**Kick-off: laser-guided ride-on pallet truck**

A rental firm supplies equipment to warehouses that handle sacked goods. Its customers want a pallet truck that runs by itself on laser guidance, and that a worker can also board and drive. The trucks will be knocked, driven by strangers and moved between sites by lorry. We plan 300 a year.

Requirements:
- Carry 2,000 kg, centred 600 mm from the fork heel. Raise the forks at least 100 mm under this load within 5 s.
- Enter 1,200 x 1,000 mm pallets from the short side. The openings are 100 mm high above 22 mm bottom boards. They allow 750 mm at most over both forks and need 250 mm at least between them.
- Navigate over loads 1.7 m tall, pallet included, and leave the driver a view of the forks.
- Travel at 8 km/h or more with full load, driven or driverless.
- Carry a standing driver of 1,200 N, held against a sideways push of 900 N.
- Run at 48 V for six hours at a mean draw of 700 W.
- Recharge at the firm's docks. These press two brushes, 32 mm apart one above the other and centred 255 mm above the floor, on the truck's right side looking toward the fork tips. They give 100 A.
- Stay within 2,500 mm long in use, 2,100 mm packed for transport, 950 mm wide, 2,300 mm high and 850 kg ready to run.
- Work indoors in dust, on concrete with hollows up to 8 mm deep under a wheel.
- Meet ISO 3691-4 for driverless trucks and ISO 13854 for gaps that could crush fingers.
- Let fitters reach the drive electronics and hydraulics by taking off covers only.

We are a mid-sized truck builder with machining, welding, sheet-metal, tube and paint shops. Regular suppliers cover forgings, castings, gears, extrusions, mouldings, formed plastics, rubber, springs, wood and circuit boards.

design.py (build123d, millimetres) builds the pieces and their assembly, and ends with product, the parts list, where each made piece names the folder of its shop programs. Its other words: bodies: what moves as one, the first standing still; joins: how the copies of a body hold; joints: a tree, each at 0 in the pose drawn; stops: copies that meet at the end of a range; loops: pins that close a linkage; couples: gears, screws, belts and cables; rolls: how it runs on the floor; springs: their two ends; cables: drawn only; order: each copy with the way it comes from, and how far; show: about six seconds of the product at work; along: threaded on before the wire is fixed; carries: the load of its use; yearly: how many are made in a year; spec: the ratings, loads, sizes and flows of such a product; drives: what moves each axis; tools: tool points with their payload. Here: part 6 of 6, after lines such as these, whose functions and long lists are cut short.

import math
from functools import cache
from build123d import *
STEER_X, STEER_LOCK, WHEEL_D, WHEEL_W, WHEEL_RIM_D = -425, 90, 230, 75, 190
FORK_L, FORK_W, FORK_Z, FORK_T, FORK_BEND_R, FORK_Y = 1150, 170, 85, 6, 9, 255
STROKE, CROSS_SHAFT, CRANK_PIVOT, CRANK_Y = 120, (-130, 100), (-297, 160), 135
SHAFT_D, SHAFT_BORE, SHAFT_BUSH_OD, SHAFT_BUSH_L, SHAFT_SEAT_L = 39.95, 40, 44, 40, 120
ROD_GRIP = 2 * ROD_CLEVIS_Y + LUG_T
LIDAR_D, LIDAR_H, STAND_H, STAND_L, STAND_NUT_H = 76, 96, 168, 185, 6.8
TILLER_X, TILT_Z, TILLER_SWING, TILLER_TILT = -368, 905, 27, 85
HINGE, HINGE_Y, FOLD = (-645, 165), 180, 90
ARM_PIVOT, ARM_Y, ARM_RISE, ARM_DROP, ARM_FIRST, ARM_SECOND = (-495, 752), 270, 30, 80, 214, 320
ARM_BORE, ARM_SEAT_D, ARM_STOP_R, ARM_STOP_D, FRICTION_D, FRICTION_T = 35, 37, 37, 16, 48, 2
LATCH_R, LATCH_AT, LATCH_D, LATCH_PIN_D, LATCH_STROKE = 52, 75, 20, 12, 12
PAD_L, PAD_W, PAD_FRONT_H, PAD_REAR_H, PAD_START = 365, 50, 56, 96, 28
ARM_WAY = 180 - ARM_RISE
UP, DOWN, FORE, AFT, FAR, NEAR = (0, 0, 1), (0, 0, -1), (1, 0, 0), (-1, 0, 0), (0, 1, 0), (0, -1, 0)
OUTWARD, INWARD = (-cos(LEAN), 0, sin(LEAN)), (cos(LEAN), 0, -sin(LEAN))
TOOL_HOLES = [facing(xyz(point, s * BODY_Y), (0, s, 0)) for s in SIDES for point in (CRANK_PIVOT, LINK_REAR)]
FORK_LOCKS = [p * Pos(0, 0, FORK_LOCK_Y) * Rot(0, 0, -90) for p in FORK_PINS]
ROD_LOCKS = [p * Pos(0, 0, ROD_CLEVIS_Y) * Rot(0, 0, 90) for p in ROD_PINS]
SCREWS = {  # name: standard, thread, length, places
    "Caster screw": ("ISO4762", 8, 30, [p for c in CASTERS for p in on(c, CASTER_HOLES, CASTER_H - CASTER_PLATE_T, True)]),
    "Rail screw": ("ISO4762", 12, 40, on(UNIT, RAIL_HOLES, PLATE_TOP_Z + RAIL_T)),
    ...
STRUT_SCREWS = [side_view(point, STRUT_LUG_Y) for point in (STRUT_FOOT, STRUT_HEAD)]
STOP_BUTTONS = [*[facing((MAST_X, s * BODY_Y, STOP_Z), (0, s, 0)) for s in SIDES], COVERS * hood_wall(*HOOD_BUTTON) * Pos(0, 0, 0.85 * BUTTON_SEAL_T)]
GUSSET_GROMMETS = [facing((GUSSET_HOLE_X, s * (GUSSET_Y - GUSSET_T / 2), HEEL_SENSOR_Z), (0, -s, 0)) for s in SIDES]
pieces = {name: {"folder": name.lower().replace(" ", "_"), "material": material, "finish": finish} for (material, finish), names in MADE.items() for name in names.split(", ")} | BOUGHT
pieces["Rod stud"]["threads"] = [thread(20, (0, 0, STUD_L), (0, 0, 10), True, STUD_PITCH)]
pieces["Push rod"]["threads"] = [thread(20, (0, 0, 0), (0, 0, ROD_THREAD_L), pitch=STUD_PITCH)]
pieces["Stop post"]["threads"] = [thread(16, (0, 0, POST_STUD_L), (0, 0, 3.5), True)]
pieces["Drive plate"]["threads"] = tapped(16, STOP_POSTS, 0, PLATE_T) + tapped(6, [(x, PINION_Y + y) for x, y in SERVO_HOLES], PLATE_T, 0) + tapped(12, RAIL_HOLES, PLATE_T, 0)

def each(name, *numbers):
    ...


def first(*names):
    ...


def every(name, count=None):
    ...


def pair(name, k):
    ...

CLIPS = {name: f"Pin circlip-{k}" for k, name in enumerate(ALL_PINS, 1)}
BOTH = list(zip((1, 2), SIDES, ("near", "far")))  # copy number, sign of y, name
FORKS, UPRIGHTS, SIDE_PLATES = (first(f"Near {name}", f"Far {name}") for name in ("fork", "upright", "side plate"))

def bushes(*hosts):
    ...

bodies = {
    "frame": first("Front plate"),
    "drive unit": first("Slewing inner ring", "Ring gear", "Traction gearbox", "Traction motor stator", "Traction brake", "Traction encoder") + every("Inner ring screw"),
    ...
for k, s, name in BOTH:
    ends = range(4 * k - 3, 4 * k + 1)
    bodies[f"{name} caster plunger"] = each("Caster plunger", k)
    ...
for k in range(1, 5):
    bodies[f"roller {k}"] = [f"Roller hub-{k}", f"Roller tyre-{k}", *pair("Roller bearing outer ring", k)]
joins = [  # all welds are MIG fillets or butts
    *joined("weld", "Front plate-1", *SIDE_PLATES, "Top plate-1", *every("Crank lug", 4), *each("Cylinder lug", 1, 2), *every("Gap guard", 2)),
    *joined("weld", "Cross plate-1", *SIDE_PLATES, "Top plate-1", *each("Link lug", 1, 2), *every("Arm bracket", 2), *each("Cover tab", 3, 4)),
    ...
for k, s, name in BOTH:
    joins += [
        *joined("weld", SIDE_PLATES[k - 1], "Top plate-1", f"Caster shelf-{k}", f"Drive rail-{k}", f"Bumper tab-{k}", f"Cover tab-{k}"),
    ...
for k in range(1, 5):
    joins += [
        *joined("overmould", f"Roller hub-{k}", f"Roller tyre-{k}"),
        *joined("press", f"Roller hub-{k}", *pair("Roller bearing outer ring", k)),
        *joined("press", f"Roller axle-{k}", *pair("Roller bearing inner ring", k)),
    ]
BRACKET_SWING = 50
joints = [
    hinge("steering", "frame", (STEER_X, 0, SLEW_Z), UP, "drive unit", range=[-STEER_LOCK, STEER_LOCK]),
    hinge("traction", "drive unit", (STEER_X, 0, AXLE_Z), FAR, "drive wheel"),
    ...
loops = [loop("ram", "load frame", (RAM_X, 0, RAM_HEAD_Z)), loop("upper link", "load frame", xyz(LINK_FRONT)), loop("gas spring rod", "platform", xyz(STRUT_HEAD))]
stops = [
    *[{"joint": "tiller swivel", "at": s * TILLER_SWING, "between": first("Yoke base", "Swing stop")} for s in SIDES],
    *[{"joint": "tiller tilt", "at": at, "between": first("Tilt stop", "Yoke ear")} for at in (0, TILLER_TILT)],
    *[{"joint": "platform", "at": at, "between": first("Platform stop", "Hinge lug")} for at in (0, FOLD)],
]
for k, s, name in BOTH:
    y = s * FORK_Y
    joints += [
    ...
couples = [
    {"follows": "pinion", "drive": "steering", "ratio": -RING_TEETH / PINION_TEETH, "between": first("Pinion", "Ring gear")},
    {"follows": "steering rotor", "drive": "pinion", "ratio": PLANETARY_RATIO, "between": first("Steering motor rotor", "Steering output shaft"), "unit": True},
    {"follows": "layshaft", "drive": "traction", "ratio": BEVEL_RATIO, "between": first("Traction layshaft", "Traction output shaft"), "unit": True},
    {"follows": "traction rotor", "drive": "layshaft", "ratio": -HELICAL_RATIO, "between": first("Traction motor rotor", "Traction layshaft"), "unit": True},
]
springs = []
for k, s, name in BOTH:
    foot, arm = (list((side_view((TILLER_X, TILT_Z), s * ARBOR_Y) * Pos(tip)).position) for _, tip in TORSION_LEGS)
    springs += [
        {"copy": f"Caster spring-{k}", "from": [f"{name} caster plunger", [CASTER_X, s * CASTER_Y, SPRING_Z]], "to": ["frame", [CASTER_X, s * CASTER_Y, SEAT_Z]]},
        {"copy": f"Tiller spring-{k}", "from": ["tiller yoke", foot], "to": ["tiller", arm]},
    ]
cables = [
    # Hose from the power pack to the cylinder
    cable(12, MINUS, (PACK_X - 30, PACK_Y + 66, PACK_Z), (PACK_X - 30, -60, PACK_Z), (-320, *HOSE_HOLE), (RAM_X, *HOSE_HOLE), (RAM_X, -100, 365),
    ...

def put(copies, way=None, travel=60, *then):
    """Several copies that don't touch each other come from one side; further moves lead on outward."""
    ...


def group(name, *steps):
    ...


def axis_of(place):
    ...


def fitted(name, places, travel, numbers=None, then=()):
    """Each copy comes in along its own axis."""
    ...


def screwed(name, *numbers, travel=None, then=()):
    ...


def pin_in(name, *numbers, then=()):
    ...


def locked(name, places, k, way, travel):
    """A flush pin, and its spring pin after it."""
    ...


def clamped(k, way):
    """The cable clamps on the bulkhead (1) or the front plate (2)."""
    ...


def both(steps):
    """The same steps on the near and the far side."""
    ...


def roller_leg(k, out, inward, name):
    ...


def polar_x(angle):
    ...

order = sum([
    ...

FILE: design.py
    both(lambda k, out, inward, name: group(
        f"{name} caster", put([f"Caster {piece}-{k}" for piece in ("plate", "spring", "plunger", "fork", "wheel")]), put(f"Caster shim-{k}", UP, 110)) + put(f"@{name} caster", DOWN, 260)),
    screwed("Caster screw", travel=150),
    # The load frame is built on its back, then joined to the drive frame.
    group(
        "crank", put("Cross tube-1"),
        both(lambda k, out, inward, name: put(f"Crank arm-{k}", out, 165) + put(f"Crank lever-{k + 1}", out) + put(f"Crank lever-{3 * k - 2}", out)),
        both(lambda k, out, inward, name: put(f"Shaft bush-{k + 2}", out, SHAFT_SEAT_L + 5) + put(f"Shaft bush-{k}", out, SHAFT_BUSH_L + 5) + put(bushes(f"Crank arm-{k}"), out, 25))),
    both(roller_leg),
    group("bulkhead", put("Bulkhead-1"), put(each("Cylinder lug", 3, 4), AFT), put(each("Link lug", 3, 4), AFT)),
    both(lambda k, out, inward, name: group(f"{name} fork", put(FORKS[k - 1]), put(f"Fork conduit-{k}", DOWN, 80), put(pair("Fork rib", k), DOWN, 70),
                                             put(each("Pin boss", *range(k, 13, 2)), DOWN, 70))),
    group(
        "load frame", put("Box front-1"), put("Battery floor-1", AFT), put(every("Heel gusset", 2), DOWN), put("@bulkhead", AFT),
        both(lambda k, out, inward, name: put(f"Box side-{k}", out) + put(each("Cover tab", *range(3 * k + 2, 3 * k + 5)), inward, 30)),
        put("Switch flag-1", AFT), put("@near fork", DOWN), put("@far fork", DOWN), put(every("Heel tie", 2), DOWN), put(every("Toe plate", 2), FORE), put(every("Toe band", 2), DOWN),
        put(every("Edge trim", 2), UP, 20), fitted("Gusset grommet", GUSSET_GROMMETS, 25, then=[(0, 0, -150)]), clamped(1, AFT), put(every("Pallet sensor", 3), FORE),
        put(every("Sensor nut", 3), AFT, 42, (0, 0, -120)),
        put("@crank", AFT, 30, (0, 0, -150)), put("Cross shaft-1", FAR, 650), fitted("Shaft washer", SCREWS["Shaft screw"][3], 45), screwed("Shaft screw"),
        both(lambda k, out, inward, name: put(f"@{name} leg", DOWN, 100) + locked("Fork", FORK_LOCKS, k, out, FORK_W) + locked("Rod", ROD_LOCKS, k, inward, ROD_GRIP + 4)),
        put(every("Entry roller", 2) + every("Exit roller", 2), DOWN, 90),
        both(lambda k, out, inward, name: locked("Fork", FORK_LOCKS, k + 2, out, FORK_W) + locked("Fork", FORK_LOCKS, k + 4, out, FORK_W))),
    group("upper link", put("Link tube-1"), both(lambda k, out, inward, name: put(f"Link arm-{k}", out)), both(lambda k, out, inward, name: put(bushes(f"Link arm-{k}"), out, 25))),
    put("@upper link", FORE, 200),
    pin_in("Long pin", 1, then=[(0, 0, -55), (-300, 0, 0)]),
    put(first("Cylinder barrel", "Cylinder rod"), FORE),
    pin_in("Short pin", 3),
    clamped(2, FORE),
    put("@load frame", FORE, 120),
    pin_in("Short pin", 1, 2, then=[(0, 0, -200)]),
    put("Short pin-4", FAR, 190, (0, 0, 300)),
    put(CLIPS["Short pin-4"], NEAR, 60, (0, 0, 300)),
    pin_in("Long pin", 2, then=[(-22, 0, 0), (0, 0, 300)]),
    fitted("Blanking plug", TOOL_HOLES, 15),
    # The power pack goes in, and comes out, through the cover's opening.
    group("power pack", put("Power pack-1"), put("Pack bracket-1", FORE), screwed("Pack screw"), put("Pressure transducer-1", AFT, 15)),
    put("@power pack", AFT, 16, (0, -15, 0), (0, 0, -85), (-400, 0, 0)),
    screwed("Pack bracket screw", then=[(-350, 0, 0)]),
    # Scanners, bumper, platform and guard arms
    put(every("Safety scanner", 2), UP),
    screwed("Scanner screw"),
    put("Safety edge-1", UP, 40),
    group(
        "platform", put("Deck-1"), put([*every("Platform arm", 2), "Deck lug-1", "Deck rim-1"], DOWN), both(lambda k, out, inward, name: put(bushes(f"Platform arm-{k}"), inward, 25)),
        put("Switch mat-1", UP), put("Mat-1", UP)),
    put("@platform", AFT, 100),
    pin_in("Short pin", 5, 6),
    both(lambda k, out, inward, name: put(f"Platform stop-{k}", inward, 50)),
    put(first("Gas spring tube", "Gas spring rod"), NEAR, 30),
    fitted("Shoulder screw", STRUT_SCREWS, 22),
    both(lambda k, out, inward, name: [
        *group(f"{name} guard arm", put(f"Arm hub-{k}"), put(f"Arm tube-{k}", polar_x(ARM_WAY)), put(f"Arm pad-{k}", AFT, PAD_L)),
        *[step for copy in (f"Friction washer-{2 * k - 1}", f"@{name} guard arm", f"Friction washer-{2 * k}", f"Pressure washer-{k}", f"Disc spring-{k}", f"Arm nut-{k}") for step in put(copy, out, 45)],
        *put([f"Latch body-{k}", f"Latch pin-{k}"], out, 35)]),
    # Mast and head
    both(lambda k, out, inward, name: group(
        f"{name} upright", put(f"Mast foot-{k}"), put(f"Mast knee-{k}", UP), put(UPRIGHTS[k - 1], UP), put(f"Mast cap-{k}", UP), put("Screen plate-1", AFT) * (name == "far"),
        put(f"Stop button-{k}", out, 30))  # its lead goes in first, turns freely with it, and is drawn out at the top
        + put(f"@{name} upright", UP)),
    screwed("Foot screw"),
    put("Touch screen-1", AFT),
    screwed("Screen screw"),
    put("Head beam-1", UP),
    screwed("Beam screw"),
    put("Lamp bar-1", DOWN),
    screwed("Bar screw"),
    put("Sounder-1", DOWN, 30),
    put(first("Beam grommet", "Camera grommet"), UP, 10),
    put(first("Navigation computer", "Safety controller", "Network switch", "Depth camera"), UP),
    screwed("Head box screw"),
    screwed("Depth camera screw"),
    put(every("Levelling stud", 3), UP),
    *[put(each("Levelling nut", *numbers), UP, STAND_L) for numbers in ((1, 2, 3), (4, 5, 6))],
    group("lidar", put("Lidar plate-1"), put("Navigation lidar-1", UP), screwed("Lidar screw")),
    put("@lidar", UP),
    put(each("Levelling nut", 7, 8, 9), UP, 110),
    put(every("Lamp yoke", 2), DOWN),
    screwed("Yoke screw"),
    *[put([f"Spot lamp-{k}", f"Lamp lens-{k}"], DOWN) for k in (1, 2)],
    screwed("Lamp screw"),
    group(
        "head cover", put("Head cover-1"), both(lambda k, out, inward, name: put(f"Head end-{k}", out)), put("Rear camera-1", AFT), screwed("Rear camera screw"),
        put(every("Antenna", 2), FORE, 20), put(every("Antenna nut", 2), AFT, 15)),
    put("@head cover", UP, 280),
    screwed("Head cover screw"),
    # Battery and covers
    put("Battery-1", UP, 650),
    put("Battery clamp-1", UP),
    screwed("Clamp screw"),
    put(first("Battery plug", "Charging plug"), UP, 100),
    put("Lid-1", UP, 130),
    screwed("Lid screw"),
    put("Drive cover-1", AFT, 130),
    fitted("Cover sleeve", SCREWS["Cover screw"][3], 10),
    screwed("Cover screw"),
    group(
        "hood", put("Hood-1"), put("Button seal-1", axis_of(STOP_BUTTONS[2]), 10), fitted("Stop button", STOP_BUTTONS, 30, (3,)),
        put("Button nut-1", [-v for v in axis_of(STOP_BUTTONS[2])], 25)),
    put("@hood", OUTWARD, 60),
    fitted("Hood sleeve", SCREWS["Hood screw"][3], 10),
    screwed("Hood screw"),
    both(lambda k, out, inward, name: put(f"{name.title()} corner cap-1", out, 40)),
    put(each("Cover sleeve", 3, 4, 5, 6), OUTWARD, 100),
    screwed("Cap screw", travel=100),
], [])

TANDEMS_LEVEL = {f"{name} rocker": -BRACKET_SWING for _, _, name in BOTH}
product = {
    "name": "Laser-guided ride-on pallet truck, 2,000 kg (autonomous mobile robot)",
    "yearly": 300,
    "pieces": pieces,
    "bodies": bodies,
    "joins": joins,
    "joints": joints,
    "stops": stops,
    "loops": loops,
    "couples": couples,
    "springs": springs,
    "cables": cables,
    "rolls": {
        "along": list(FORE),
        "wheels": [["traction", "Drive tyre-1"], *[[f"roller {k}", f"Roller tyre-{k}"] for k in range(1, 5)], *[[f"{name} caster wheel", f"Caster wheel-{k}"] for k, _, name in BOTH]],
        "driven_by": "traction",
    },
    "drives": [
        # The brake's torque rises with the lift pressure between 15 and 90 bar, so the empty truck doesn't pitch over its drive wheel.
        # At rated load it gives 4.45 kN at the tyre. Laden, and with both casters at their preload, the tyre grips with 4.0 kN: with rolling resistance 16% of the weight
        # at the overload limit, and 3.2 m from full speed with 0.3 s of delay, within the 3.6 m of the scanners' field beyond the platform.
        # Driverless and forks first it creeps at 0.3 m/s, and stops in 0.13 m.
        {"joint": "traction", "by": first("Traction motor stator", "Traction motor rotor"), "rated": 105, "peak": 300, "speed": 1345, "brake": True},
        {"joint": "steering", "by": first("Steering motor stator", "Steering motor rotor"), "rated": 215, "peak": 500, "speed": 90},
        # 110 bar, and 120 at the relief valve; 4.8 l/min. The rated load asks 23 kN, and 25.9 with friction, so the valve opens at 112% of it.
        # The "brake" is the power pack's check valve
        {"joint": "lift", "by": first("Cylinder barrel", "Cylinder rod"), "rated": 26100, "peak": 28500, "speed": 34, "brake": True},
    ],
    "tools": [{"on": "Near fork-1", "at": [600, -FORK_Y, FORK_Z], "payload_kg": 1000}, {"on": "Far fork-1", "at": [600, FORK_Y, FORK_Z], "payload_kg": 1000}],
    "carries": [{"on": FORKS, "newtons": 19620}, {"on": ["Mat-1"], "newtons": 1200}],
    "spec": {"size": [2225, 831, 2070], "grams": 740000, "volts": 48, "watts": 700, "run_hours": 6},
    "order": order,
    "show": [
        {"move": {"traction": 360, "near latch": LATCH_STROKE, "far latch": LATCH_STROKE}, "seconds": 1.4},
        {"move": {"lift": STROKE, **TANDEMS_LEVEL, "platform": FOLD, "near guard arm": ARM_DROP, "far guard arm": ARM_DROP}, "seconds": 1.6},
        {"move": {"traction": 0, "near latch": LATCH_STROKE - FRICTION_T, "far latch": LATCH_STROKE - FRICTION_T}, "seconds": 1.4},
        {"move": {"steering": STEER_LOCK, "tiller swivel": TILLER_SWING, "tiller tilt": 45}, "seconds": 1},
        {"move": {"steering": 0, "tiller swivel": 0, "tiller tilt": 0, "lift": 0, **dict.fromkeys(TANDEMS_LEVEL, 0)}, "seconds": 1.2},
    ],
}
